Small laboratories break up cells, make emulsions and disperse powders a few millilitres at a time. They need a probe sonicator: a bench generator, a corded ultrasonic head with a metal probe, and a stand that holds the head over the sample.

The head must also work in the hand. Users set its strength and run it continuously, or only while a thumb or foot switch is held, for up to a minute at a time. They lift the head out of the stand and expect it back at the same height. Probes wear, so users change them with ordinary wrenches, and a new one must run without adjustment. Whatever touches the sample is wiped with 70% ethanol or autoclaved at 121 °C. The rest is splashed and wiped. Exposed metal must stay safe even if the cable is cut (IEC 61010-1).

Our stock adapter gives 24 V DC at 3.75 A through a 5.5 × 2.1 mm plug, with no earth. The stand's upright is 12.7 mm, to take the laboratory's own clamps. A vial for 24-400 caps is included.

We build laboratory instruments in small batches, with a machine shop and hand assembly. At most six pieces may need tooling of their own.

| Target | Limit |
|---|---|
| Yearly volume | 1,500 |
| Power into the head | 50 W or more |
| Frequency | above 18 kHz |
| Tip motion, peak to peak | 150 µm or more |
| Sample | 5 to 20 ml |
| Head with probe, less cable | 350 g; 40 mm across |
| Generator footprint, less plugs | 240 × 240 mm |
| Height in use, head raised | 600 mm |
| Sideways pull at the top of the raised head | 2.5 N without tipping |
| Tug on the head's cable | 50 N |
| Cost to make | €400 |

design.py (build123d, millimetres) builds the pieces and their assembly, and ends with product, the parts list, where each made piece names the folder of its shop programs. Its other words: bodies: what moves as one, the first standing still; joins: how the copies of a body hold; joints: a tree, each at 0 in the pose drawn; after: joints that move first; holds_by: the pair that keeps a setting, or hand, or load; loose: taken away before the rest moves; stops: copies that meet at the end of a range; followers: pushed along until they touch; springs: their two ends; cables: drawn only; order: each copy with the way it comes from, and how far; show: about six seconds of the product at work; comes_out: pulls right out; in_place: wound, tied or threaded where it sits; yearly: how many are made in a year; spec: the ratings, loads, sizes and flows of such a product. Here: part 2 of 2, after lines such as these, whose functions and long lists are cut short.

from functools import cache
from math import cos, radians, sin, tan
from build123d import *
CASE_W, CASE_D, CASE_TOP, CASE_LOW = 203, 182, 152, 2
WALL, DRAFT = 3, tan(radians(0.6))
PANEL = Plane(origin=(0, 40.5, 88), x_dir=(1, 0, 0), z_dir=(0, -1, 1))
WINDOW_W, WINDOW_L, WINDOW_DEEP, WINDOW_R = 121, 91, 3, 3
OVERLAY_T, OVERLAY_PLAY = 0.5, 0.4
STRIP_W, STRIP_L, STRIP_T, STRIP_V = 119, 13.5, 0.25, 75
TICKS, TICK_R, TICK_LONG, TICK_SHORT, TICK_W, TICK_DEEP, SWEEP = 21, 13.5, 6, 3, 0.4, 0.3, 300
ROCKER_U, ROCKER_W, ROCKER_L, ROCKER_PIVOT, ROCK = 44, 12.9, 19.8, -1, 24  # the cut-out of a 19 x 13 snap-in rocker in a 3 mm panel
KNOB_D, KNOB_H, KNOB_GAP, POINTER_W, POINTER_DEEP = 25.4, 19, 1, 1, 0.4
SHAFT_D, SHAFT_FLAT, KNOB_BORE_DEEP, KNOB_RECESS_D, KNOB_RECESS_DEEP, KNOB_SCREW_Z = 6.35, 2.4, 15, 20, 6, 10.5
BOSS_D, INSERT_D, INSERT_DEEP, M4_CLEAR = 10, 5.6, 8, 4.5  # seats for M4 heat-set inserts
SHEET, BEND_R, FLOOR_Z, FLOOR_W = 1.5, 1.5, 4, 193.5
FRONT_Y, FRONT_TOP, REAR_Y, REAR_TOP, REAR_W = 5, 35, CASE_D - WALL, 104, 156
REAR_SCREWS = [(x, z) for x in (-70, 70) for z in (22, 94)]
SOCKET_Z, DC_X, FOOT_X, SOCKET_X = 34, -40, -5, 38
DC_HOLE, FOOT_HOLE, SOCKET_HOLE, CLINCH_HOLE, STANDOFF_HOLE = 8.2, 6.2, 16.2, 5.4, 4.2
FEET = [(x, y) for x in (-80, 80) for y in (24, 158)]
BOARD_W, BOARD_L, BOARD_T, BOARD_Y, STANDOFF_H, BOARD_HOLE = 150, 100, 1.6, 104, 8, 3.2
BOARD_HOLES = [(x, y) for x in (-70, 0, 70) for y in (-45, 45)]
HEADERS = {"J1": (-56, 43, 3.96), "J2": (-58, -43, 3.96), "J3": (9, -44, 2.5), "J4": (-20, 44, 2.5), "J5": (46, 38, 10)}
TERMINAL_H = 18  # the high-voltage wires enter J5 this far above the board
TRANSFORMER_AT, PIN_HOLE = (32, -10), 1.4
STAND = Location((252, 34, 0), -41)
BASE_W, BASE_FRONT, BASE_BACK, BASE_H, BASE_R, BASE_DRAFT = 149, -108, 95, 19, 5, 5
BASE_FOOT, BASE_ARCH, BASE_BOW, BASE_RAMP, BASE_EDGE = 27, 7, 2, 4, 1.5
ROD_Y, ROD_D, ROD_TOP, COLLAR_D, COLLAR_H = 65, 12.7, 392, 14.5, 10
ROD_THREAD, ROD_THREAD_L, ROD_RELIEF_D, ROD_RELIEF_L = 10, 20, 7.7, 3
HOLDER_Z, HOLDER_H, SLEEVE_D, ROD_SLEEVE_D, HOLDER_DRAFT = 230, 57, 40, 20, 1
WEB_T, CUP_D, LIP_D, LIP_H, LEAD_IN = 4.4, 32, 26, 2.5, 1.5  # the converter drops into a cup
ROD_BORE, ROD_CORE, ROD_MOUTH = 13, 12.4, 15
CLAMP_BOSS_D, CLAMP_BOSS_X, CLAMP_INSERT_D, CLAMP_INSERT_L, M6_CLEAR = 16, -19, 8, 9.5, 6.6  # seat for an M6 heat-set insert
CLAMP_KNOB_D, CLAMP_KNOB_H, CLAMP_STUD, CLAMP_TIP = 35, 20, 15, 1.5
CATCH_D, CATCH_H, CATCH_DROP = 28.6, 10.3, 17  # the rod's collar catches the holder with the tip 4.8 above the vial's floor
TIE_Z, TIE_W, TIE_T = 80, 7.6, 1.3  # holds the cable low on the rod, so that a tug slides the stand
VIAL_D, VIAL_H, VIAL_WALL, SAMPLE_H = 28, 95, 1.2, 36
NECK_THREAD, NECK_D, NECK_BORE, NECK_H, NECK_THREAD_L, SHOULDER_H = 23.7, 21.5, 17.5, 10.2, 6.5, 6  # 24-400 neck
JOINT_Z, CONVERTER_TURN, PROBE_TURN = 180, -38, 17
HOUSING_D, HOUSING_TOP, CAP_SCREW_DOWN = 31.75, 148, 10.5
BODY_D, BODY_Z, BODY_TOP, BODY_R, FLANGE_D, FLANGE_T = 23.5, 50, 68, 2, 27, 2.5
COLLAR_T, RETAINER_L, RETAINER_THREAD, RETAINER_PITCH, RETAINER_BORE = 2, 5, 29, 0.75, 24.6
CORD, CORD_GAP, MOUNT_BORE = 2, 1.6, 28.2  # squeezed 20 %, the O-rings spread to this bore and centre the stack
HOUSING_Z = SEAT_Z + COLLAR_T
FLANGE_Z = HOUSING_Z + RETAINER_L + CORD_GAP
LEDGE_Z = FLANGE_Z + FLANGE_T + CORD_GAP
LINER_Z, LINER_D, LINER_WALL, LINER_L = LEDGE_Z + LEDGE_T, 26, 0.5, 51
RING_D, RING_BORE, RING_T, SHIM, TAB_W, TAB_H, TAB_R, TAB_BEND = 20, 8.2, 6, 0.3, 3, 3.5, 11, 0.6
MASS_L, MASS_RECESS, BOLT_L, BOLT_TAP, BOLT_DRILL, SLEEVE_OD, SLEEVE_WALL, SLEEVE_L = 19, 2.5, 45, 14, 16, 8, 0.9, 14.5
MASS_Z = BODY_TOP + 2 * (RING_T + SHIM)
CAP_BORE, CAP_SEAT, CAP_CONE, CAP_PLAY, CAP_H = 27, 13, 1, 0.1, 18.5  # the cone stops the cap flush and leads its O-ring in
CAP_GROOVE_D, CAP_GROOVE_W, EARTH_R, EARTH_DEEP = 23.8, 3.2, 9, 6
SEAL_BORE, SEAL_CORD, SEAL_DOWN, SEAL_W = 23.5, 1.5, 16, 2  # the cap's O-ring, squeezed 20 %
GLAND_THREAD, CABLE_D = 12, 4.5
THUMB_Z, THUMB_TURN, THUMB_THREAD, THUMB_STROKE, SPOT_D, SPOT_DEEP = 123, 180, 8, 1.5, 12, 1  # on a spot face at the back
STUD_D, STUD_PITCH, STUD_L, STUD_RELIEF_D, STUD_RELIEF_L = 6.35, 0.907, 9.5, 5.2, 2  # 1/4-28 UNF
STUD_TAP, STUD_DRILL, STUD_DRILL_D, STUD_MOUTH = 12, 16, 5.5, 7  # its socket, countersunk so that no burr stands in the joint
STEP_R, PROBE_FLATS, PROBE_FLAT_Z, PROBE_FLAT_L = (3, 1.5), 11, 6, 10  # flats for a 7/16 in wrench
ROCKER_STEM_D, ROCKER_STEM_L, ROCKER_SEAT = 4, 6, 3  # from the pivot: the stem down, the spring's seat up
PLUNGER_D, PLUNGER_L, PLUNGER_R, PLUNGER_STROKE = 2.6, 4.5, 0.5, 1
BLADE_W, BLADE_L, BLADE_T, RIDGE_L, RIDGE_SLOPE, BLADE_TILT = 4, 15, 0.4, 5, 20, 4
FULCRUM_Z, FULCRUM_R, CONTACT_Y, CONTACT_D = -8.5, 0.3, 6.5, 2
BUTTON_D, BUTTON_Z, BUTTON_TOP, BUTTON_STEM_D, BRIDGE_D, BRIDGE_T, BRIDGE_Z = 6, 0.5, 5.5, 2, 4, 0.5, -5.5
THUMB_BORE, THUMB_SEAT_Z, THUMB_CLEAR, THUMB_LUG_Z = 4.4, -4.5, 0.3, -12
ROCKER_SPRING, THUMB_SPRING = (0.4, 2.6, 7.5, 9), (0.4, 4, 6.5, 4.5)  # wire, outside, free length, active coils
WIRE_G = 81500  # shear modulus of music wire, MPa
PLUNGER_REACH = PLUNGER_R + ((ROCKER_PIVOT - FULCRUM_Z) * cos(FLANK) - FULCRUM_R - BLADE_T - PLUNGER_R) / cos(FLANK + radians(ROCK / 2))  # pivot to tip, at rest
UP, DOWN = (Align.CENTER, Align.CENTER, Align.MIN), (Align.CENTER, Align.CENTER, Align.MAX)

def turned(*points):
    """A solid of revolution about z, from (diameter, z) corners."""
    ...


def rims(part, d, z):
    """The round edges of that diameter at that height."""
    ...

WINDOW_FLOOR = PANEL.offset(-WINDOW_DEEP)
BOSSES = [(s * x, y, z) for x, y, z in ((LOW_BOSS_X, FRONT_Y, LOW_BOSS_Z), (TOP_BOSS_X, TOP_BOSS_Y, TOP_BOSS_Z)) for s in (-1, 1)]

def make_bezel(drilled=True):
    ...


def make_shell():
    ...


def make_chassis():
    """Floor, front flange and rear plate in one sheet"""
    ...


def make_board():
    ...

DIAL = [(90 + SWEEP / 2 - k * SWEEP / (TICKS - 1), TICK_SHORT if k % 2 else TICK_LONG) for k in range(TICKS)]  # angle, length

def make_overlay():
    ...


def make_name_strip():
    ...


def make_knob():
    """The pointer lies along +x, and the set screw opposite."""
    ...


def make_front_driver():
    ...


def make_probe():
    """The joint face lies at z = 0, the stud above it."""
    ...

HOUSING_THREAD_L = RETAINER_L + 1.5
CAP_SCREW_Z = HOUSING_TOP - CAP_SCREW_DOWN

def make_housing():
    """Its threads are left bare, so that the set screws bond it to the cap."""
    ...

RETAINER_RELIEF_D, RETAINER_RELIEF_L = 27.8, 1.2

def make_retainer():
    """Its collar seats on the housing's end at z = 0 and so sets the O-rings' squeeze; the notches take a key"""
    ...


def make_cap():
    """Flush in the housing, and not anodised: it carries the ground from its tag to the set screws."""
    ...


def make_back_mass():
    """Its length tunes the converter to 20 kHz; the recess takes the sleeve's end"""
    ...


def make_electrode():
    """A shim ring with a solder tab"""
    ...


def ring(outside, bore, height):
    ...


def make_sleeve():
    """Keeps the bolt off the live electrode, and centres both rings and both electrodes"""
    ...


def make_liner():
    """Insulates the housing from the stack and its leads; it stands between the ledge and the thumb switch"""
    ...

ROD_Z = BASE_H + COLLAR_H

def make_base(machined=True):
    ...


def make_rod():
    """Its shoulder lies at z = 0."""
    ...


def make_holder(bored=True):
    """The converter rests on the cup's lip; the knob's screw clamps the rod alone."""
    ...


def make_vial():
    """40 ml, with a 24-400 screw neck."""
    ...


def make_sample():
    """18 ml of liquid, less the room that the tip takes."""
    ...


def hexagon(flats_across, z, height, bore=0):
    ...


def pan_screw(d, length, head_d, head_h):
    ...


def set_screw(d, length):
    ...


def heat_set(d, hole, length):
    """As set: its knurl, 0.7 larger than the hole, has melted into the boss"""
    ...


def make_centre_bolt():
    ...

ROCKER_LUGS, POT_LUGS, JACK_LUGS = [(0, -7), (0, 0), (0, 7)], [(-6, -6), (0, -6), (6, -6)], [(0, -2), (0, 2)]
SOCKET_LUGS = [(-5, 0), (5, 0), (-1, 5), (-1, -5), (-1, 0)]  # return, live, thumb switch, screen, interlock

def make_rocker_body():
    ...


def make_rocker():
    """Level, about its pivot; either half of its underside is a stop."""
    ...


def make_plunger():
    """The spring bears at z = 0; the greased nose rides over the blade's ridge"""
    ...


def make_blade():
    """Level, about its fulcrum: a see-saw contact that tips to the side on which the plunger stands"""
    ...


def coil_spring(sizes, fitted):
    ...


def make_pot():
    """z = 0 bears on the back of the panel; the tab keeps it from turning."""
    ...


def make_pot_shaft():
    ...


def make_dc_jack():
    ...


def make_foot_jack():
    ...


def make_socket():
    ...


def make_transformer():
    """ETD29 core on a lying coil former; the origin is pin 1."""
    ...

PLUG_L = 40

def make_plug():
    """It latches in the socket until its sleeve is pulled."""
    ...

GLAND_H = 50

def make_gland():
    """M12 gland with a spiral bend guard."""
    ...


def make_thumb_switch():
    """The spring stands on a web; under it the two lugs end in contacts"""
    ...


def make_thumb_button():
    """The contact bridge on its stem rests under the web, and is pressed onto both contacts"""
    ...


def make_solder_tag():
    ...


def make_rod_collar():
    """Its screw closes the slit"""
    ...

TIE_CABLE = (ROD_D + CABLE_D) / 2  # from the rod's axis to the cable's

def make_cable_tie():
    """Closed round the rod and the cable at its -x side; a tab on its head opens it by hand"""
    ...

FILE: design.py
def make_clamp_knob():
    """The screw's brass tip bears on the rod."""
    with BuildPart() as part:
        add(turned((0, -CLAMP_STUD), (4.5, -CLAMP_STUD), (4.5, CLAMP_TIP - CLAMP_STUD), (6, CLAMP_TIP - CLAMP_STUD), (6, 0), (13, 0), (15, 10), (CLAMP_KNOB_D, 11),
                   (CLAMP_KNOB_D, CLAMP_KNOB_H), (0, CLAMP_KNOB_H)))
        fillet(rims(part, CLAMP_KNOB_D, CLAMP_KNOB_H), 1.5)
        with Locations((0, 0, 10)), PolarLocations(CLAMP_KNOB_D / 2 + 0.6, 24):
            Cylinder(1.3, 7.5, align=UP, mode=Mode.SUBTRACT)
    return part.part


# ---------------------------------------------------------------- places
FACE = PANEL.location * Pos(0, 0, OVERLAY_T - WINDOW_DEEP)  # on the overlay
POWER, MODE, POT = FACE * Pos(-ROCKER_U, 0), FACE * Pos(ROCKER_U, 0), FACE * Pos(0, 0, -WALL)
ROCKED = Pos(0, 0, ROCKER_PIVOT) * Rot(ROCK / 2, 0, 0)
PLUNGER = ROCKED * Pos(0, 0, PLUNGER_L - PLUNGER_REACH)
BLADE = Pos(0, 0, FULCRUM_Z) * Rot(-BLADE_TILT, 0, 0)
KNOB = FACE * Pos(0, 0, KNOB_GAP) * Rot(0, 0, DIAL[0][0])
BOARD = Pos(0, BOARD_Y, FLOOR_Z + STANDOFF_H)
HOLDER = STAND * Pos((ROD_D - ROD_BORE) / 2, 0, HOLDER_Z)  # the screw draws the far side of its bore onto the rod
CLAMP = STAND * Pos(-ROD_D / 2 - CLAMP_STUD, ROD_Y, HOLDER_Z + HOLDER_H / 2) * Rot(0, -90, 0)
CONVERTER = HOLDER * Location((0, 0, JOINT_Z - HOLDER_Z), CONVERTER_TURN)
PROBE = HOLDER * Location((0, 0, JOINT_Z - HOLDER_Z), PROBE_TURN)
CAP = CONVERTER * Pos(0, 0, HOUSING_TOP)
EARTH = CAP * Pos(EARTH_R, 0, -CAP_H) * Rot(180, 0, 0)
ELECTRODES = [CONVERTER * Location((0, 0, BODY_TOP + RING_T), 90), CONVERTER * Location((0, 0, MASS_Z - SHIM), 270)]  # live, return
VIAL = STAND * Pos(0, 0, BASE_H)
CATCH = STAND * Pos(0, ROD_Y, HOLDER_Z - CATCH_DROP - CATCH_H)
TIE = STAND * Pos(0, ROD_Y, TIE_Z)


def rearward(x, y, z):
    return Location((x, y, z), (-90, 0, 0))


def radial(turn, r, z):
    return CONVERTER * Rot(0, 0, turn) * Pos(r, 0, z) * Rot(0, 90, 0)


DC_JACK, FOOT_JACK, SOCKET = (rearward(x, REAR_Y, SOCKET_Z) for x in (DC_X, FOOT_X, SOCKET_X))
INSIDE = Pos(0, 0, -SHEET) * Rot(180, 0, 0)  # the inner face of the rear plate
THUMB = radial(THUMB_TURN, HOUSING_D / 2 - SPOT_DEEP, THUMB_Z)

if __name__ == "__main__":
    rocker_body, rocker, plunger, blade = make_rocker_body(), make_rocker(), make_plunger(), make_blade()
    rocker_spring = coil_spring(ROCKER_SPRING, ROCKER_SEAT + PLUNGER_REACH - PLUNGER_L)
    case_screw, board_screw, cap_screw = pan_screw(4, 10, 8, 3.1), pan_screw(3, 6, 5.6, 2.4), set_screw(3, 4)
    insert = heat_set(4, INSERT_D, INSERT_DEEP)
    clinch_nut = turned((4, -0.9), (5.4, -0.9), (5.4, 0), (7.9, 0), (7.9, 2), (4, 2))
    standoff, foot = ring(STANDOFF_HOLE, 3, STANDOFF_H), turned((0, 0), (12, 0), (10.1, -FLOOR_Z), (0, -FLOOR_Z))
    piezo, electrode, o_ring = ring(RING_D, RING_BORE, RING_T), make_electrode(), Torus((BODY_D + CORD) / 2, CORD / 2)
    assembly = Compound(children=[
        Location() * make_bezel(),  # Bezel-1
        Location() * make_shell(),  # Shell-1
        Location() * make_chassis(),  # Chassis-1
        WINDOW_FLOOR.location * make_overlay(),  # Overlay-1
        PANEL.location * Pos(0, STRIP_V) * make_name_strip(),  # Name strip-1
        POWER * rocker_body,  # Power switch-1
        POWER * ROCKED * rocker,  # Power rocker-1
        POWER * PLUNGER * rocker_spring,  # Power spring-1
        POWER * PLUNGER * plunger,  # Power plunger-1
        POWER * BLADE * blade,  # Power contact blade-1
        MODE * rocker_body,  # Mode switch-1
        MODE * ROCKED * rocker,  # Mode rocker-1
        MODE * PLUNGER * rocker_spring,  # Mode spring-1
        MODE * PLUNGER * plunger,  # Mode plunger-1
        MODE * BLADE * blade,  # Mode contact blade-1
        POT * make_pot(),  # Potentiometer-1
        POT * Rot(0, 0, DIAL[0][0]) * make_pot_shaft(),  # Potentiometer shaft-1
        FACE * ring(18, 10.5, 0.9),  # Lock washer-1
        FACE * Pos(0, 0, 0.9) * hexagon(16, 0, 5, 10),  # Potentiometer nut-1
        KNOB * make_knob(),  # Amplitude knob-1
        KNOB * Pos(-SHAFT_FLAT - 8, 0, KNOB_SCREW_Z) * Rot(0, -90, 0) * set_screw(4, 8),  # Knob set screw-1
        *[rearward(*boss) * insert for boss in BOSSES],  # Case insert
        *[rearward(x, y + SHEET, z) * case_screw for x, y, z in BOSSES[:2]],  # Case screw
        *[rearward(x, y + WALL, z) * case_screw for x, y, z in BOSSES[2:]],  # Case screw
        *[rearward(x, CASE_D, z) * case_screw for x, z in REAR_SCREWS],  # Case screw
        *[rearward(x, REAR_Y, z) * INSIDE * clinch_nut for x, z in REAR_SCREWS],  # Clinch nut
        *[Pos(x, BOARD_Y + y, FLOOR_Z) * standoff for x, y in BOARD_HOLES],  # Standoff
        BOARD * make_board(),  # Circuit board-1
        BOARD * Pos(*TRANSFORMER_AT, BOARD_T) * make_transformer(),  # Transformer-1
        *[BOARD * Pos(x, y, BOARD_T) * board_screw for x, y in BOARD_HOLES],  # Board screw
        *[Pos(x, y, FLOOR_Z) * foot for x, y in FEET],  # Foot
        DC_JACK * make_dc_jack(),  # DC jack-1
        DC_JACK * INSIDE * hexagon(13, 0, 4, 8),  # DC jack nut-1
        FOOT_JACK * make_foot_jack(),  # Footswitch jack-1
        FOOT_JACK * INSIDE * hexagon(10, 0, 3, 6),  # Footswitch jack nut-1
        SOCKET * make_socket(),  # Converter socket-1
        SOCKET * INSIDE * hexagon(24, 0, 8, 16),  # Socket nut-1
        SOCKET * make_plug(),  # Converter plug-1
        STAND * make_base(),  # Base-1
        STAND * Pos(0, ROD_Y, ROD_Z) * make_rod(),  # Rod-1
        CATCH * make_rod_collar(),  # Rod collar-1
        TIE * make_cable_tie(),  # Cable tie-1
        HOLDER * make_holder(),  # Holder-1
        HOLDER * Pos(CLAMP_BOSS_X, ROD_Y, HOLDER_H / 2) * Rot(0, -90, 0) * heat_set(6, CLAMP_INSERT_D, CLAMP_INSERT_L),  # Clamp insert-1
        CLAMP * make_clamp_knob(),  # Clamp knob-1
        CONVERTER * make_housing(),  # Converter housing-1
        CONVERTER * Pos(0, 0, LINER_Z) * make_liner(),  # Housing liner-1
        CONVERTER * Pos(0, 0, HOUSING_Z) * make_retainer(),  # Retainer-1
        CONVERTER * make_front_driver(),  # Front driver-1
        *[CONVERTER * Pos(0, 0, z - CORD_GAP / 2) * o_ring for z in (FLANGE_Z, LEDGE_Z)],  # O-ring
        *[CONVERTER * Pos(0, 0, BODY_TOP + k * (RING_T + SHIM)) * piezo for k in range(2)],  # Piezo ring
        *[place * electrode for place in ELECTRODES],  # Electrode
        CONVERTER * Pos(0, 0, BODY_TOP) * make_sleeve(),  # Insulating sleeve-1
        CONVERTER * Pos(0, 0, MASS_Z) * make_back_mass(),  # Back mass-1
        CONVERTER * Pos(0, 0, MASS_Z + MASS_L) * ring(14, 6.4, 1.5),  # Conical washer-1
        CONVERTER * Pos(0, 0, MASS_Z + MASS_L + 1.5) * make_centre_bolt(),  # Centre bolt-1
        CAP * make_cap(),  # Converter cap-1
        CAP * Pos(0, 0, -SEAL_DOWN) * Torus((SEAL_BORE + SEAL_CORD) / 2, SEAL_CORD / 2),  # Cap O-ring-1
        *[radial(90 * k, CAP_GROOVE_D / 2 + 4, CAP_SCREW_Z) * cap_screw for k in range(4)],  # Cap set screw
        EARTH * make_solder_tag(),  # Earth tag-1
        EARTH * Pos(0, 0, 0.5) * pan_screw(3, 5, 5.6, 2.4),  # Earth screw-1
        CAP * make_gland(),  # Cable gland-1
        THUMB * make_thumb_switch(),  # Thumb switch-1
        THUMB * make_thumb_button(),  # Thumb button-1
        THUMB * Pos(0, 0, THUMB_SEAT_Z) * coil_spring(THUMB_SPRING, BUTTON_Z - THUMB_SEAT_Z),  # Thumb spring-1
        PROBE * make_probe(),  # Probe-1
        VIAL * make_vial(),  # Vial-1
        VIAL * make_sample(),  # Sample-1
    ])


def at(place, x=0, y=0, z=0):
    return [round(v, 3) for v in (place * Pos(x, y, z)).position]


def way(place, x=0, y=0, z=0):
    return [round(v, 5) for v in (place * Pos(x, y, z)).position - place.position]


def copies(name, count):
    return [f"{name}-{k + 1}" for k in range(count)]


def made(name, material, finish, **more):
    return {name: {"folder": name.lower().replace(" ", "_"), "material": material, "finish": finish, **more}}


def bought(name, what, finish=None, material=None, grams=None, **more):
    known = {"finish": finish, "material": material, "grams": grams}
    return {name: {"bought": what, **{key: value for key, value in known.items() if value}, **more}}


def spring_data(wire, outside, free, coils):
    rate = WIRE_G * wire ** 4 / (8 * (outside - wire) ** 3 * coils)
    return f"compression spring {wire} x {outside} x {free} free, {coils} active coils, {rate:.2f} N/mm"


def thread(male, d, pitch, start, end):
    start, end = ([0, 0, p] if isinstance(p, (int, float)) else list(p) for p in (start, end))
    return {"male": male, "d": d, "pitch": pitch, "from": start, "to": end}


def step(names, side=None, travel=30):
    return {"put": [names] if isinstance(names, str) else names, **({"from": side, "travel": travel} if side else {})}


def header(name, pin):
    x, y, pitch = HEADERS[name]
    return ["frame", at(BOARD, x + (pin - 1) * pitch, y, BOARD_T + (TERMINAL_H if name == "J5" else 0)), [0, 0, -1]]


def harness(place, lug, deep, name, pin, colour):
    """A wire from a lug to its pin on the board."""
    end = header(name, pin)
    return {"d": 1.6, "finish": f"{colour} plastic", "through": [["frame", at(place, *lug, -deep), way(place, z=-1)], ["frame", [*end[1][:2], end[1][2] + 14], end[2]], end]}


def lead(colour, *points):
    """A core of the cable, inside the converter; each point is an angle, a radius and a height."""
    spots = [at(CONVERTER * Rot(0, 0, turn), r, 0, z) for turn, r, z in points]
    return {"d": 1, "finish": f"{colour} plastic", "through": [["converter", p, list((Vector(spots[min(k + 1, len(spots) - 1)]) - Vector(spots[max(k - 1, 0)])).normalized())] for k, p in enumerate(spots)]}


def act(name, joint, start, end, grip, spot, hold, by, curve, source="worked"):
    return {"act": name, "joint": joint, "from": start, "to": end, "grip": grip, "at": spot, "hold": hold, "by": by, "curve": curve, "source": source}


TOP, BELOW, BACK, OUT = [0, 0, 1], [0, 0, -1], [0, 1, 0], way(PANEL.location, z=1)
INWARD, KNOB_SIDE = way(PANEL.location, z=-1), way(CLAMP, z=1)
GLAND_MOUTH, LEAD_R, TAG_END = HOUSING_TOP - 8, 11.3, (326, 10.8, HOUSING_TOP - CAP_H - 0.5)
KNOB_OFF = round(360 * (ROD_BORE / 2 - ROD_D - CLAMP_BOSS_X))
LIFT = [-CATCH_DROP, ROD_TOP - HOLDER_Z]
USUAL = "usual for such parts, not measured"
SLACK, RAISED, PROBE_OFF = 180, 85, round(360 * STUD_L / STUD_PITCH)
MODE_SWITCH = f"rocker switch 24 V 6 A, 32 N mm, snap-in 19 x 13, with {spring_data(*ROCKER_SPRING)}"
POWER_SWITCH, POTENTIOMETER = f"lit {MODE_SWITCH}", "potentiometer 10k linear, 300 degrees, M10 bush"
THUMB_SWITCH = f"sealed momentary push button switch 24 V 0.1 A, 3.7 N, M8, with panel seal, flying leads and {spring_data(*THUMB_SPRING)}"
ROCKERS = [("mode", "Mode", MODE), ("power", "Power", POWER)]  # joint, pieces, place
ROCKER_PARTS = ["switch", "rocker", "spring", "plunger", "contact blade"]
CONVERTER_PARTS = ["Converter housing-1", "Housing liner-1", "Retainer-1", "Front driver-1", *copies("O-ring", 2), *copies("Piezo ring", 2), *copies("Electrode", 2), "Insulating sleeve-1", "Back mass-1",
                   "Conical washer-1", "Centre bolt-1", "Converter cap-1", "Cap O-ring-1", *copies("Cap set screw", 4), "Earth tag-1", "Earth screw-1", "Cable gland-1", "Thumb switch-1", "Thumb spring-1"]

product = {
    "name": "Probe sonicator 55 W with stand",
    "yearly": 1500,
    "pieces": {
        **made("Bezel", "ABS", "#c4c7cf paint"),
        **made("Shell", "ABS", "#6f89a6 plastic"),
        **made("Chassis", "aluminium 5052-H32", "aluminium"),
        **made("Overlay", "PET", "#6885a6 plastic"),
        **made("Name strip", "PET", "#6885a6 plastic"),
        **made("Amplitude knob", "aluminium 6061-T6", "#232325 anodised"),
        **made("Circuit board", "FR4", "green plastic"),
        **made("Base", "cast iron", "#38393c paint", threads=[thread(False, ROD_THREAD, 1.5, (0, ROD_Y, ROD_Z), (0, ROD_Y, BASE_ARCH))]),
        **made("Rod", "stainless steel 304", "chrome", threads=[thread(True, ROD_THREAD, 1.5, -ROD_RELIEF_L, -ROD_THREAD_L)]),
        **made("Holder", "PA6-GF30", "#2e2d2f plastic"),
        **made("Converter housing", "aluminium 6061-T6", "aluminium", threads=[thread(False, RETAINER_THREAD, RETAINER_PITCH, HOUSING_Z, HOUSING_Z + HOUSING_THREAD_L)]),
        **made("Retainer", "aluminium 6061-T6", "aluminium", threads=[thread(True, RETAINER_THREAD, RETAINER_PITCH, RETAINER_RELIEF_L, RETAINER_L)]),
        **made("Converter cap", "aluminium 6061-T6", "aluminium"),
        **made("Front driver", "aluminium 7075-T6", "aluminium", threads=[thread(False, STUD_D, STUD_PITCH, 0, STUD_TAP)]),
        **made("Back mass", "stainless steel 303", "stainless steel"),
        **made("Electrode", "phosphor bronze", "phosphor bronze"),
        **made("Insulating sleeve", "PTFE", "white plastic"),
        **made("Housing liner", "PTFE", "white plastic"),
        **made("Probe", "titanium grade 5", "titanium", threads=[thread(True, STUD_D, STUD_PITCH, STUD_RELIEF_L, STUD_L)]),
        **made("Vial", "borosilicate glass 3.3", "clear", threads=[thread(True, NECK_THREAD, 3.18, VIAL_H - 1, VIAL_H - NECK_THREAD_L)]),
        **bought("Sample", "water with blue dye, 18 ml", "#14b4e6 liquid", "water", 18, prop=True),
        **bought("Power switch", POWER_SWITCH, "black plastic", "PA6", 4),
        **bought("Power rocker", POWER_SWITCH, "#b0222b plastic", "PC", 1),
        **bought("Power spring", POWER_SWITCH, "steel", "spring steel", 0.07),
        **bought("Power plunger", POWER_SWITCH, "white plastic", "acetal (POM)", 0.03),
        **bought("Power contact blade", POWER_SWITCH, "silver", "brass", 0.2),
        **bought("Mode switch", MODE_SWITCH, "black plastic", "PA6", 4),
        **bought("Mode rocker", MODE_SWITCH, "black plastic", "PA6", 1),
        **bought("Mode spring", MODE_SWITCH, "steel", "spring steel", 0.07),
        **bought("Mode plunger", MODE_SWITCH, "white plastic", "acetal (POM)", 0.03),
        **bought("Mode contact blade", MODE_SWITCH, "silver", "brass", 0.2),
        **bought("Potentiometer", POTENTIOMETER, "zinc steel", "steel", 20, threads=[thread(True, 10, 0.75, 0, 9)]),
        **bought("Potentiometer shaft", POTENTIOMETER, "brass", "brass", 5),
        **bought("Lock washer", "toothed lock washer DIN 6797 J10.5", "zinc steel", "spring steel", 1),
        **bought("Potentiometer nut", "ISO4035 M10x0.75"),
        **bought("Knob set screw", "ISO4026 M4x8", "blackened steel"),
        **bought("Case insert", "knurled heat-set insert M4x8, for a 5.6 hole", "brass", "brass", 1, threads=[thread(False, 4, 0.7, 0, -INSERT_DEEP)]),
        **bought("Case screw", "ISO7045 M4x10"),
        **bought("Clinch nut", "CLINCH M4"),
        **bought("Standoff", "STANDOFF M3x8"),
        **bought("Transformer", "ferrite transformer ETD29, 8 : 520 turns, primary gapped to 14 uH, 20 kHz 60 W, 700 V rms", "#b99a3c plastic", "ferrite", 55),
        **bought("Board screw", "ISO7045 M3x6"),
        **bought("Foot", "FOOT 12x4"),
        **bought("DC jack", "JACK 5.5x2.1"),
        **bought("DC jack nut", "ISO4035 M8x1"),
        **bought("Footswitch jack", "panel jack 3.5 mm, M6", "chrome", "brass", 3, threads=[thread(True, 6, 0.5, 0, -8)]),
        **bought("Footswitch jack nut", "ISO4035 M6x0.5"),
        **bought("Converter socket", "keyed push-pull panel socket, 5 shrouded poles, 1 kV 3 A, M16 with a flat", "black plastic", "PA6", 8, threads=[thread(True, 16, 1, 0, -14)]),
        **bought("Socket nut", "ISO4035 M16x1"),
        **bought("Converter plug", "keyed push-pull cable plug with latch, 5 poles, 1 kV 3 A, with cable clamp", "black plastic", "PA6", 14),
        **bought("Clamp insert", "knurled heat-set insert M6x9.5, for an 8 hole", "brass", "brass", 2.3, threads=[thread(False, 6, 1, 0, -CLAMP_INSERT_L)]),
        **bought("Clamp knob", "knurled clamping knob 35 with brass-tipped screw M6x15", "black plastic", "PA6", 20, threads=[thread(True, 6, 1, 0, CLAMP_TIP - CLAMP_STUD)]),
        **bought("Rod collar", "one-piece clamp collar for a 12.7 rod, 28.6 x 10.3", "aluminium", "aluminium 6061-T6", 14),
        **bought("Cable tie", "releasable cable tie 7.6 x 150", "black plastic", "PA6", 2),
        **bought("O-ring", "ORING 23.5x2", material="silicone"),
        **bought("Cap O-ring", "ORING 23.5x1.5", material="rubber EPDM"),
        **bought("Piezo ring", "piezoceramic ring PZT-4, 20 x 8.2 x 6, silvered", "#8a8478 plastic", "ceramic", 12),
        **bought("Conical washer", "conical spring washer DIN 6796 M6", "blackened steel", "spring steel", 1.5),
        **bought("Centre bolt", f"ISO4762 M6x{BOLT_L}"),  # class 12.9, drawn up to 7.8 kN for 30 MPa in the rings
        **bought("Cap set screw", "ISO4026 M3x4", "blackened steel"),
        **bought("Earth tag", "toothed solder tag M3", "tin", "brass", 0.12),
        **bought("Earth screw", "ISO7045 M3x5"),
        **bought("Cable gland", "sealed cable gland M12 with spiral bend guard, for 3 to 6 mm cable", "black plastic", "PA6", 6, threads=[thread(True, GLAND_THREAD, 1.5, 0, -8)]),
        **bought("Thumb switch", THUMB_SWITCH, "black plastic", "PA6", 2, threads=[thread(True, THUMB_THREAD, 0.5, 0, -9)]),
        **bought("Thumb button", THUMB_SWITCH, "black plastic", "PA6", 0.3),
        **bought("Thumb spring", THUMB_SWITCH, "steel", "spring steel", 0.07),
    },
    "bodies": {
        "frame": ["Base-1", "Rod-1", "Chassis-1"],
        "holder": ["Holder-1", "Clamp insert-1"],
        "clamp knob": ["Clamp knob-1"],
        "converter": CONVERTER_PARTS,
        "probe": ["Probe-1"],
        "thumb button": ["Thumb button-1"],
        "vial": ["Vial-1", "Sample-1"],
        **{f"{joint} rocker": [f"{name} rocker-1", f"{name} spring-1"] for joint, name, _ in ROCKERS},
        **{f"{joint} plunger": [f"{name} plunger-1"] for joint, name, _ in ROCKERS},
        **{f"{joint} blade": [f"{name} contact blade-1"] for joint, name, _ in ROCKERS},
        "knob": ["Amplitude knob-1", "Knob set screw-1", "Potentiometer shaft-1"],
        "plug": ["Converter plug-1"],
    },
    "joins": [  # the retainer and the thumb switch also get thread sealant
        ["Overlay-1", "Bezel-1", "glue"], ["Name strip-1", "Bezel-1", "glue"],
        ["Power switch-1", "Bezel-1", "snap"], ["Mode switch-1", "Bezel-1", "snap"],
        *[[name, "Bezel-1", "press"] for name in copies("Case insert", 4)],  # all inserts are set hot
        *[[name, "Chassis-1", "press"] for name in copies("Clinch nut", 4) + copies("Standoff", 6)],
        *[[name, "Chassis-1", "glue"] for name in copies("Foot", 4)],
        ["Transformer-1", "Circuit board-1", "solder"], ["Clamp insert-1", "Holder-1", "press"],
        ["Rod collar-1", "Rod-1", "press"], ["Cable tie-1", "Rod-1", "press"],  # the collar grips by its screw, the tie by its own pull
        ["Sample-1", "Vial-1", "rests"],
    ],
    "joints": [
        {"name": "clamp", "type": "screw", "on": "holder", "moves": "clamp knob", "at": at(CLAMP), "axis": KNOB_SIDE, "pitch": 1, "range": [0, KNOB_OFF], "comes_out": True},
        {"name": "lift", "type": "slide", "on": "frame", "moves": "holder", "at": at(HOLDER, 0, ROD_Y, HOLDER_H / 2), "axis": TOP, "range": LIFT, "after": {"clamp": SLACK},
         "comes_out": True, "holds_by": ["Clamp knob-1", "Rod-1"]},
        {"name": "seat", "type": "slide", "on": "holder", "moves": "converter", "at": at(HOLDER, z=HOLDER_H / 2), "axis": TOP, "range": [0, HOLDER_H - LIP_H], "comes_out": True},
        {"name": "probe", "type": "screw", "on": "converter", "moves": "probe", "at": at(PROBE), "axis": BELOW, "pitch": STUD_PITCH, "range": [0, PROBE_OFF], "comes_out": True},
        {"name": "vial", "type": "slide", "on": "frame", "moves": "vial", "at": at(VIAL), "axis": way(STAND, y=-1), "range": [0, 70], "after": {"clamp": SLACK, "lift": RAISED}, "loose": True},
        {"name": "plug", "type": "slide", "on": "frame", "moves": "plug", "at": at(SOCKET), "axis": BACK, "range": [0, 10], "loose": True},
        {"name": "power", "type": "hinge", "on": "frame", "moves": "power rocker", "at": at(POWER, z=ROCKER_PIVOT), "axis": [-1, 0, 0], "range": [0, ROCK], "holds_by": ["Power plunger-1", "Power contact blade-1"]},
        {"name": "mode", "type": "hinge", "on": "frame", "moves": "mode rocker", "at": at(MODE, z=ROCKER_PIVOT), "axis": [-1, 0, 0], "range": [0, ROCK], "holds_by": ["Mode plunger-1", "Mode contact blade-1"]},
        *[{"name": f"{joint} plunger", "type": "slide", "on": f"{joint} rocker", "moves": f"{joint} plunger", "at": at(place * PLUNGER), "axis": way(place * PLUNGER, z=1), "range": [0, PLUNGER_STROKE]}
          for joint, _, place in ROCKERS],
        *[{"name": f"{joint} blade", "type": "hinge", "on": "frame", "moves": f"{joint} blade", "at": at(place * BLADE), "axis": [1, 0, 0], "range": [0, 2 * BLADE_TILT]} for joint, _, place in ROCKERS],
        {"name": "amplitude", "type": "hinge", "on": "frame", "moves": "knob", "at": at(FACE), "axis": INWARD, "range": [0, SWEEP], "holds_by": ["Potentiometer-1", "Potentiometer shaft-1"]},
        {"name": "thumb", "type": "slide", "on": "converter", "moves": "thumb button", "at": at(THUMB), "axis": way(THUMB, z=-1), "range": [0, THUMB_STROKE]},
    ],

    "stops": [
        {"joint": "clamp", "at": 0, "between": ["Clamp knob-1", "Rod-1"]},
        {"joint": "lift", "at": LIFT[0], "between": ["Holder-1", "Rod collar-1"]},
        {"joint": "seat", "at": 0, "between": ["Retainer-1", "Holder-1"]},
        {"joint": "probe", "at": 0, "between": ["Probe-1", "Front driver-1"]},
        *[{"joint": "thumb", "at": end, "between": ["Thumb button-1", "Thumb switch-1"]} for end in (0, THUMB_STROKE)],
        *[{"joint": joint, "at": end, "between": [f"{name} rocker-1", f"{name} switch-1"]} for joint, name, _ in ROCKERS for end in (0, ROCK)],
        *[{"joint": f"{joint} blade", "at": end, "between": [f"{name} contact blade-1", f"{name} switch-1"]} for joint, name, _ in ROCKERS for end in (0, 2 * BLADE_TILT)],
    ],
    "followers": [  # the spring keeps the plunger on the blade, and tips the blade once the plunger has crossed its ridge
        *[{"joint": f"{joint} plunger", "between": [f"{name} plunger-1", f"{name} contact blade-1"], "toward": -1} for joint, name, _ in ROCKERS],
        *[{"joint": f"{joint} blade", "between": [f"{name} contact blade-1", f"{name} plunger-1"], "toward": 1} for joint, name, _ in ROCKERS],
    ],
    "springs": [
        *[{"copy": f"{name} spring-1", "from": [f"{joint} plunger", at(place * PLUNGER)], "to": [f"{joint} rocker", at(place * ROCKED, z=ROCKER_SEAT)]} for joint, name, place in ROCKERS],
        {"copy": "Thumb spring-1", "from": ["converter", at(THUMB, z=THUMB_SEAT_Z)], "to": ["thumb button", at(THUMB, z=BUTTON_Z)]},
    ],
    "cables": [
        # The converter's cable is 1.5 m long, with four cores in a grounded screen; it is drawn without its slack
        {"d": CABLE_D, "finish": "black rubber", "through": [
            ["converter", at(CONVERTER, z=GLAND_MOUTH), TOP], ["converter", at(CAP, z=GLAND_H - 2), TOP], ["converter", [231, 42, 393], [-0.92, 0.39, 0]],
            ["converter", [210, 66, 346], [-0.1, 0.36, -0.93]], ["frame", at(TIE, -TIE_CABLE, z=TIE_W + 5), BELOW], ["frame", at(TIE, -TIE_CABLE, z=-2), BELOW], ["frame", at(TIE, -50, z=-42), way(TIE, x=-1)],
            ["frame", [110, 245, 3], [-0.85, 0.5, 0]], ["plug", at(SOCKET, z=PLUG_L + 8), [0, -1, 0]], ["plug", at(SOCKET, z=PLUG_L), [0, -1, 0]]]},
        *[harness(DC_JACK, lug, 13, "J1", k + 1, colour) for k, (lug, colour) in enumerate(zip(JACK_LUGS, ("red", "black")))],
        *[harness(POWER, lug, 17, "J2", k + 1, colour) for k, (lug, colour) in enumerate(zip(ROCKER_LUGS, ("red", "orange", "black")))],
        *[harness(POT, lug, 17, "J3", k + 1, "white") for k, lug in enumerate(POT_LUGS)],
        *[harness(MODE, lug, 17, "J3", k + 4, "blue") for k, lug in enumerate(ROCKER_LUGS[:2])],
        *[harness(FOOT_JACK, (0, y), 18, "J4", k + 1, "blue") for k, y in enumerate((-1.5, 1.5))],
        *[harness(SOCKET, lug, 18, *pin) for lug, pin in zip(SOCKET_LUGS, (("J5", 1, "black"), ("J5", 2, "red"), ("J4", 3, "blue"), ("J4", 4, "green"), ("J4", 5, "yellow")))],
        # The leads in the converter are PTFE wire for 1 kV; beads of silicone bed them on the liner and cover the tabs' joints
        lead("red", (90, 1, GLAND_MOUTH), (90, 1.5, 127), (90, LEAD_R, 112), (90, LEAD_R, MASS_Z + 4), (90, TAB_R, BODY_TOP + RING_T + TAB_H)),
        lead("black", (270, 1, GLAND_MOUTH), (270, 1.5, 127), (265, LEAD_R, 112), (265, LEAD_R, MASS_Z + 10), (267, TAB_R, MASS_Z - SHIM + TAB_H)),
        lead("green", (330, 1, GLAND_MOUTH), (330, 2, 128), (320, 8, 126.5), TAG_END),  # the screen
        lead("green", TAG_END, (320, LEAD_R, 112), (280, LEAD_R, MASS_Z + 10), (273, TAB_R, MASS_Z - SHIM + TAB_H)),  # grounds the stack and the probe
        lead("yellow", (30, 1, GLAND_MOUTH), (30, 2, 128), (335, 8, 125), TAG_END),  # interlock: no output unless this core finds the ground
        lead("blue", (150, 1, GLAND_MOUTH), (150, 1.5, 128), (153, 3.3, THUMB_Z)),
        lead("black", (207, 3.3, THUMB_Z), (260, 3, 121), (315, 8, 124), TAG_END),
    ],
    "order": [
        # The stack gets its leads before it goes in; they are joined to the cable above the housing's mouth, and sleeved
        {"group": "stack", "steps": [step("Front driver-1"), *[step(name, TOP) for name in ("Piezo ring-1", "Insulating sleeve-1", "Electrode-1", "Piezo ring-2", "Electrode-2", "Back mass-1", "Conical washer-1")],
                                     step("Centre bolt-1", TOP, 50), step("O-ring-1", BELOW, 65), step("O-ring-2", TOP, 55)]},
        {"group": "cap", "steps": [step("Converter cap-1"), step("Cap O-ring-1", BELOW, 10), step("Cable gland-1", TOP), step("Earth tag-1", BELOW), step("Earth screw-1", BELOW)]},
        {"group": "converter", "steps": [step("Converter housing-1"), step("Housing liner-1", TOP, 85), step("@stack", BELOW, 65), step("Retainer-1", BELOW, 65), step(["Thumb switch-1", "Thumb button-1", "Thumb spring-1"], way(THUMB, z=1)), step("@cap", TOP),
                                         *[step(f"Cap set screw-{k + 1}", way(radial(90 * k, 0, 0), z=1), 10) for k in range(4)], step("Probe-1", BELOW, 12)]},
        {"group": "bezel", "steps": [step("Bezel-1"), step(copies("Case insert", 4), BACK), step(["Overlay-1", "Name strip-1"], OUT), step([f"Power {part}-1" for part in ROCKER_PARTS], OUT),
                                     step([f"Mode {part}-1" for part in ROCKER_PARTS], OUT), step(["Potentiometer-1", "Potentiometer shaft-1"], INWARD), step("Lock washer-1", OUT), step("Potentiometer nut-1", OUT),
                                     step("Amplitude knob-1", OUT), step("Knob set screw-1", way(KNOB, x=-1), 14)]},
        {"group": "holder", "steps": [step("Holder-1"), step("Clamp insert-1", KNOB_SIDE), step("Clamp knob-1", KNOB_SIDE)]},
        step("Chassis-1"), step(copies("Standoff", 6), BELOW), step(copies("Clinch nut", 4), [0, -1, 0]), step(copies("Foot", 4), BELOW),
        step(["DC jack-1", "Footswitch jack-1", "Converter socket-1"], BACK), step(["DC jack nut-1", "Footswitch jack nut-1", "Socket nut-1"], [0, -1, 0], 20),
        {"group": "board", "steps": [step("Circuit board-1"), step("Transformer-1", TOP)]}, step("@board", TOP), step(copies("Board screw", 6), TOP),
        # The harnesses are plugged in, and the board's trimmer is set, before the shell goes on
        step("@bezel", [0, -1, 0], 120), step(["Case screw-1", "Case screw-2"], BACK), step("Shell-1", BACK, 145), step(copies("Case screw", 8)[2:], BACK, 80),
        step("Base-1", TOP), step("Rod-1", TOP), step("Cable tie-1", TOP, 320), step("Rod collar-1", TOP, 200), step("@holder", TOP, 170), step("Vial-1", TOP), {"put": ["Sample-1"], "in_place": "poured"},
        step("@converter", TOP, 250), step("Converter plug-1", BACK),
    ],
    "show": [
        {"move": {"clamp": SLACK}, "seconds": 0.6}, {"move": {"lift": 90}, "seconds": 1.2}, {"move": {"lift": 0}, "seconds": 1.2}, {"move": {"clamp": 0}, "seconds": 0.6},
        {"move": {"power": ROCK}, "seconds": 0.4}, {"move": {"mode": ROCK}, "seconds": 0.4}, {"move": {"amplitude": 210}, "seconds": 1.4},
    ],
    "spec": {
        "volts": 24, "watts": 55,  # from a double-insulated 3.75 A mains adapter, which like the foot switch and the wrenches is a loose accessory
        "mates": [["Rod-1", "rod 12"], ["Vial-1", "24-400 neck"]],
        "wetted": ["Probe-1", "Vial-1"], "meets": ["water", "ethanol", "autoclave"], "range_c": [0, 121],  # for these two only
        "acts": [
            act("screw the probe on", "probe", PROBE_OFF, 0, "Probe-1", at(PROBE, z=-PROBE_FLAT_Z - PROBE_FLAT_L / 2), "Front driver-1", [["Probe-1", "Front driver-1"], "two wrenches"],
                [[PROBE_OFF, 5], [30, 10], [0, 10000]], USUAL),
            act("seat the converter", "seat", HOLDER_H - LIP_H, 0, "Converter housing-1", at(CONVERTER, 0, -HOUSING_D / 2, HOUSING_TOP - 8), "Holder-1", [["Converter housing-1", "Holder-1"]],
                [[HOLDER_H - LIP_H, -2.5], [0, -2.5]]),
            act("plug in the converter", "plug", 10, 0, "Converter plug-1", at(SOCKET, z=14), "Shell-1", ["latch and contact springs in the bought plug and socket"], [[10, 1], [6, 15], [1, 10], [0, 20]], USUAL),
            act("slacken the clamp", "clamp", 0, SLACK, "Clamp knob-1", at(CLAMP, z=CLAMP_KNOB_H - 3), "Holder-1", [["Clamp knob-1", "Clamp insert-1"], ["Clamp knob-1", "Rod-1"]],
                [[0, 700], [30, 100], [45, 10], [SLACK, 10]]),
            act("lift", "lift", 0, RAISED, "Holder-1", at(HOLDER, z=HOLDER_H / 2), "Base-1", [["Holder-1", "Rod-1"]], [[0, 3.2], [RAISED, 3.2]]),
            act("tighten the clamp", "clamp", SLACK, 0, "Clamp knob-1", at(CLAMP, z=CLAMP_KNOB_H - 3), "Holder-1", [["Clamp knob-1", "Clamp insert-1"], ["Clamp knob-1", "Rod-1"]],
                [[SLACK, 10], [45, 10], [30, 150], [0, 1000]]),
            act("stand the vial under the probe", "vial", 70, 0, "Vial-1", at(VIAL, z=VIAL_H / 2), "Base-1", [["Vial-1", "Base-1"]], [[70, 0.2], [0, 0.2]]),
            # As for the lift, the clamp is slackened before this move and tightened after it, while the other hand bears the holder
            act("lower the tip into the sample", "lift", RAISED, 0, "Holder-1", at(HOLDER, z=HOLDER_H / 2), "Base-1", [["Holder-1", "Rod-1"]], [[RAISED, -3.2], [0, -3.2]]),
            # A rocker's curve is its torque about the pivot, in N mm
            *[act(f"rock the {joint} switch", joint, 0, ROCK, f"{name} rocker-1", at(place * ROCKED, 0, 5.5, 4.5), "Bezel-1", [f"{name} spring-1", [f"{name} plunger-1", f"{name} contact blade-1"]],
                  [[0, 32], [7.5, 28], [12, 5], [13, 0], [16.5, -14], [ROCK, -15]]) for joint, name, place in ROCKERS],
            act("set the amplitude", "amplitude", 0, SWEEP, "Amplitude knob-1", at(KNOB, z=KNOB_H / 2), "Bezel-1", ["grease and wiper in the bought potentiometer"], [[0, 20], [5, 15], [SWEEP, 15]], USUAL),
            act("key press", "thumb", 0, THUMB_STROKE, "Thumb button-1", at(THUMB, z=BUTTON_TOP), "Converter housing-1", ["Thumb spring-1"], [[0, 1.9], [THUMB_STROKE, 3.7]]),
        ],
    },
}
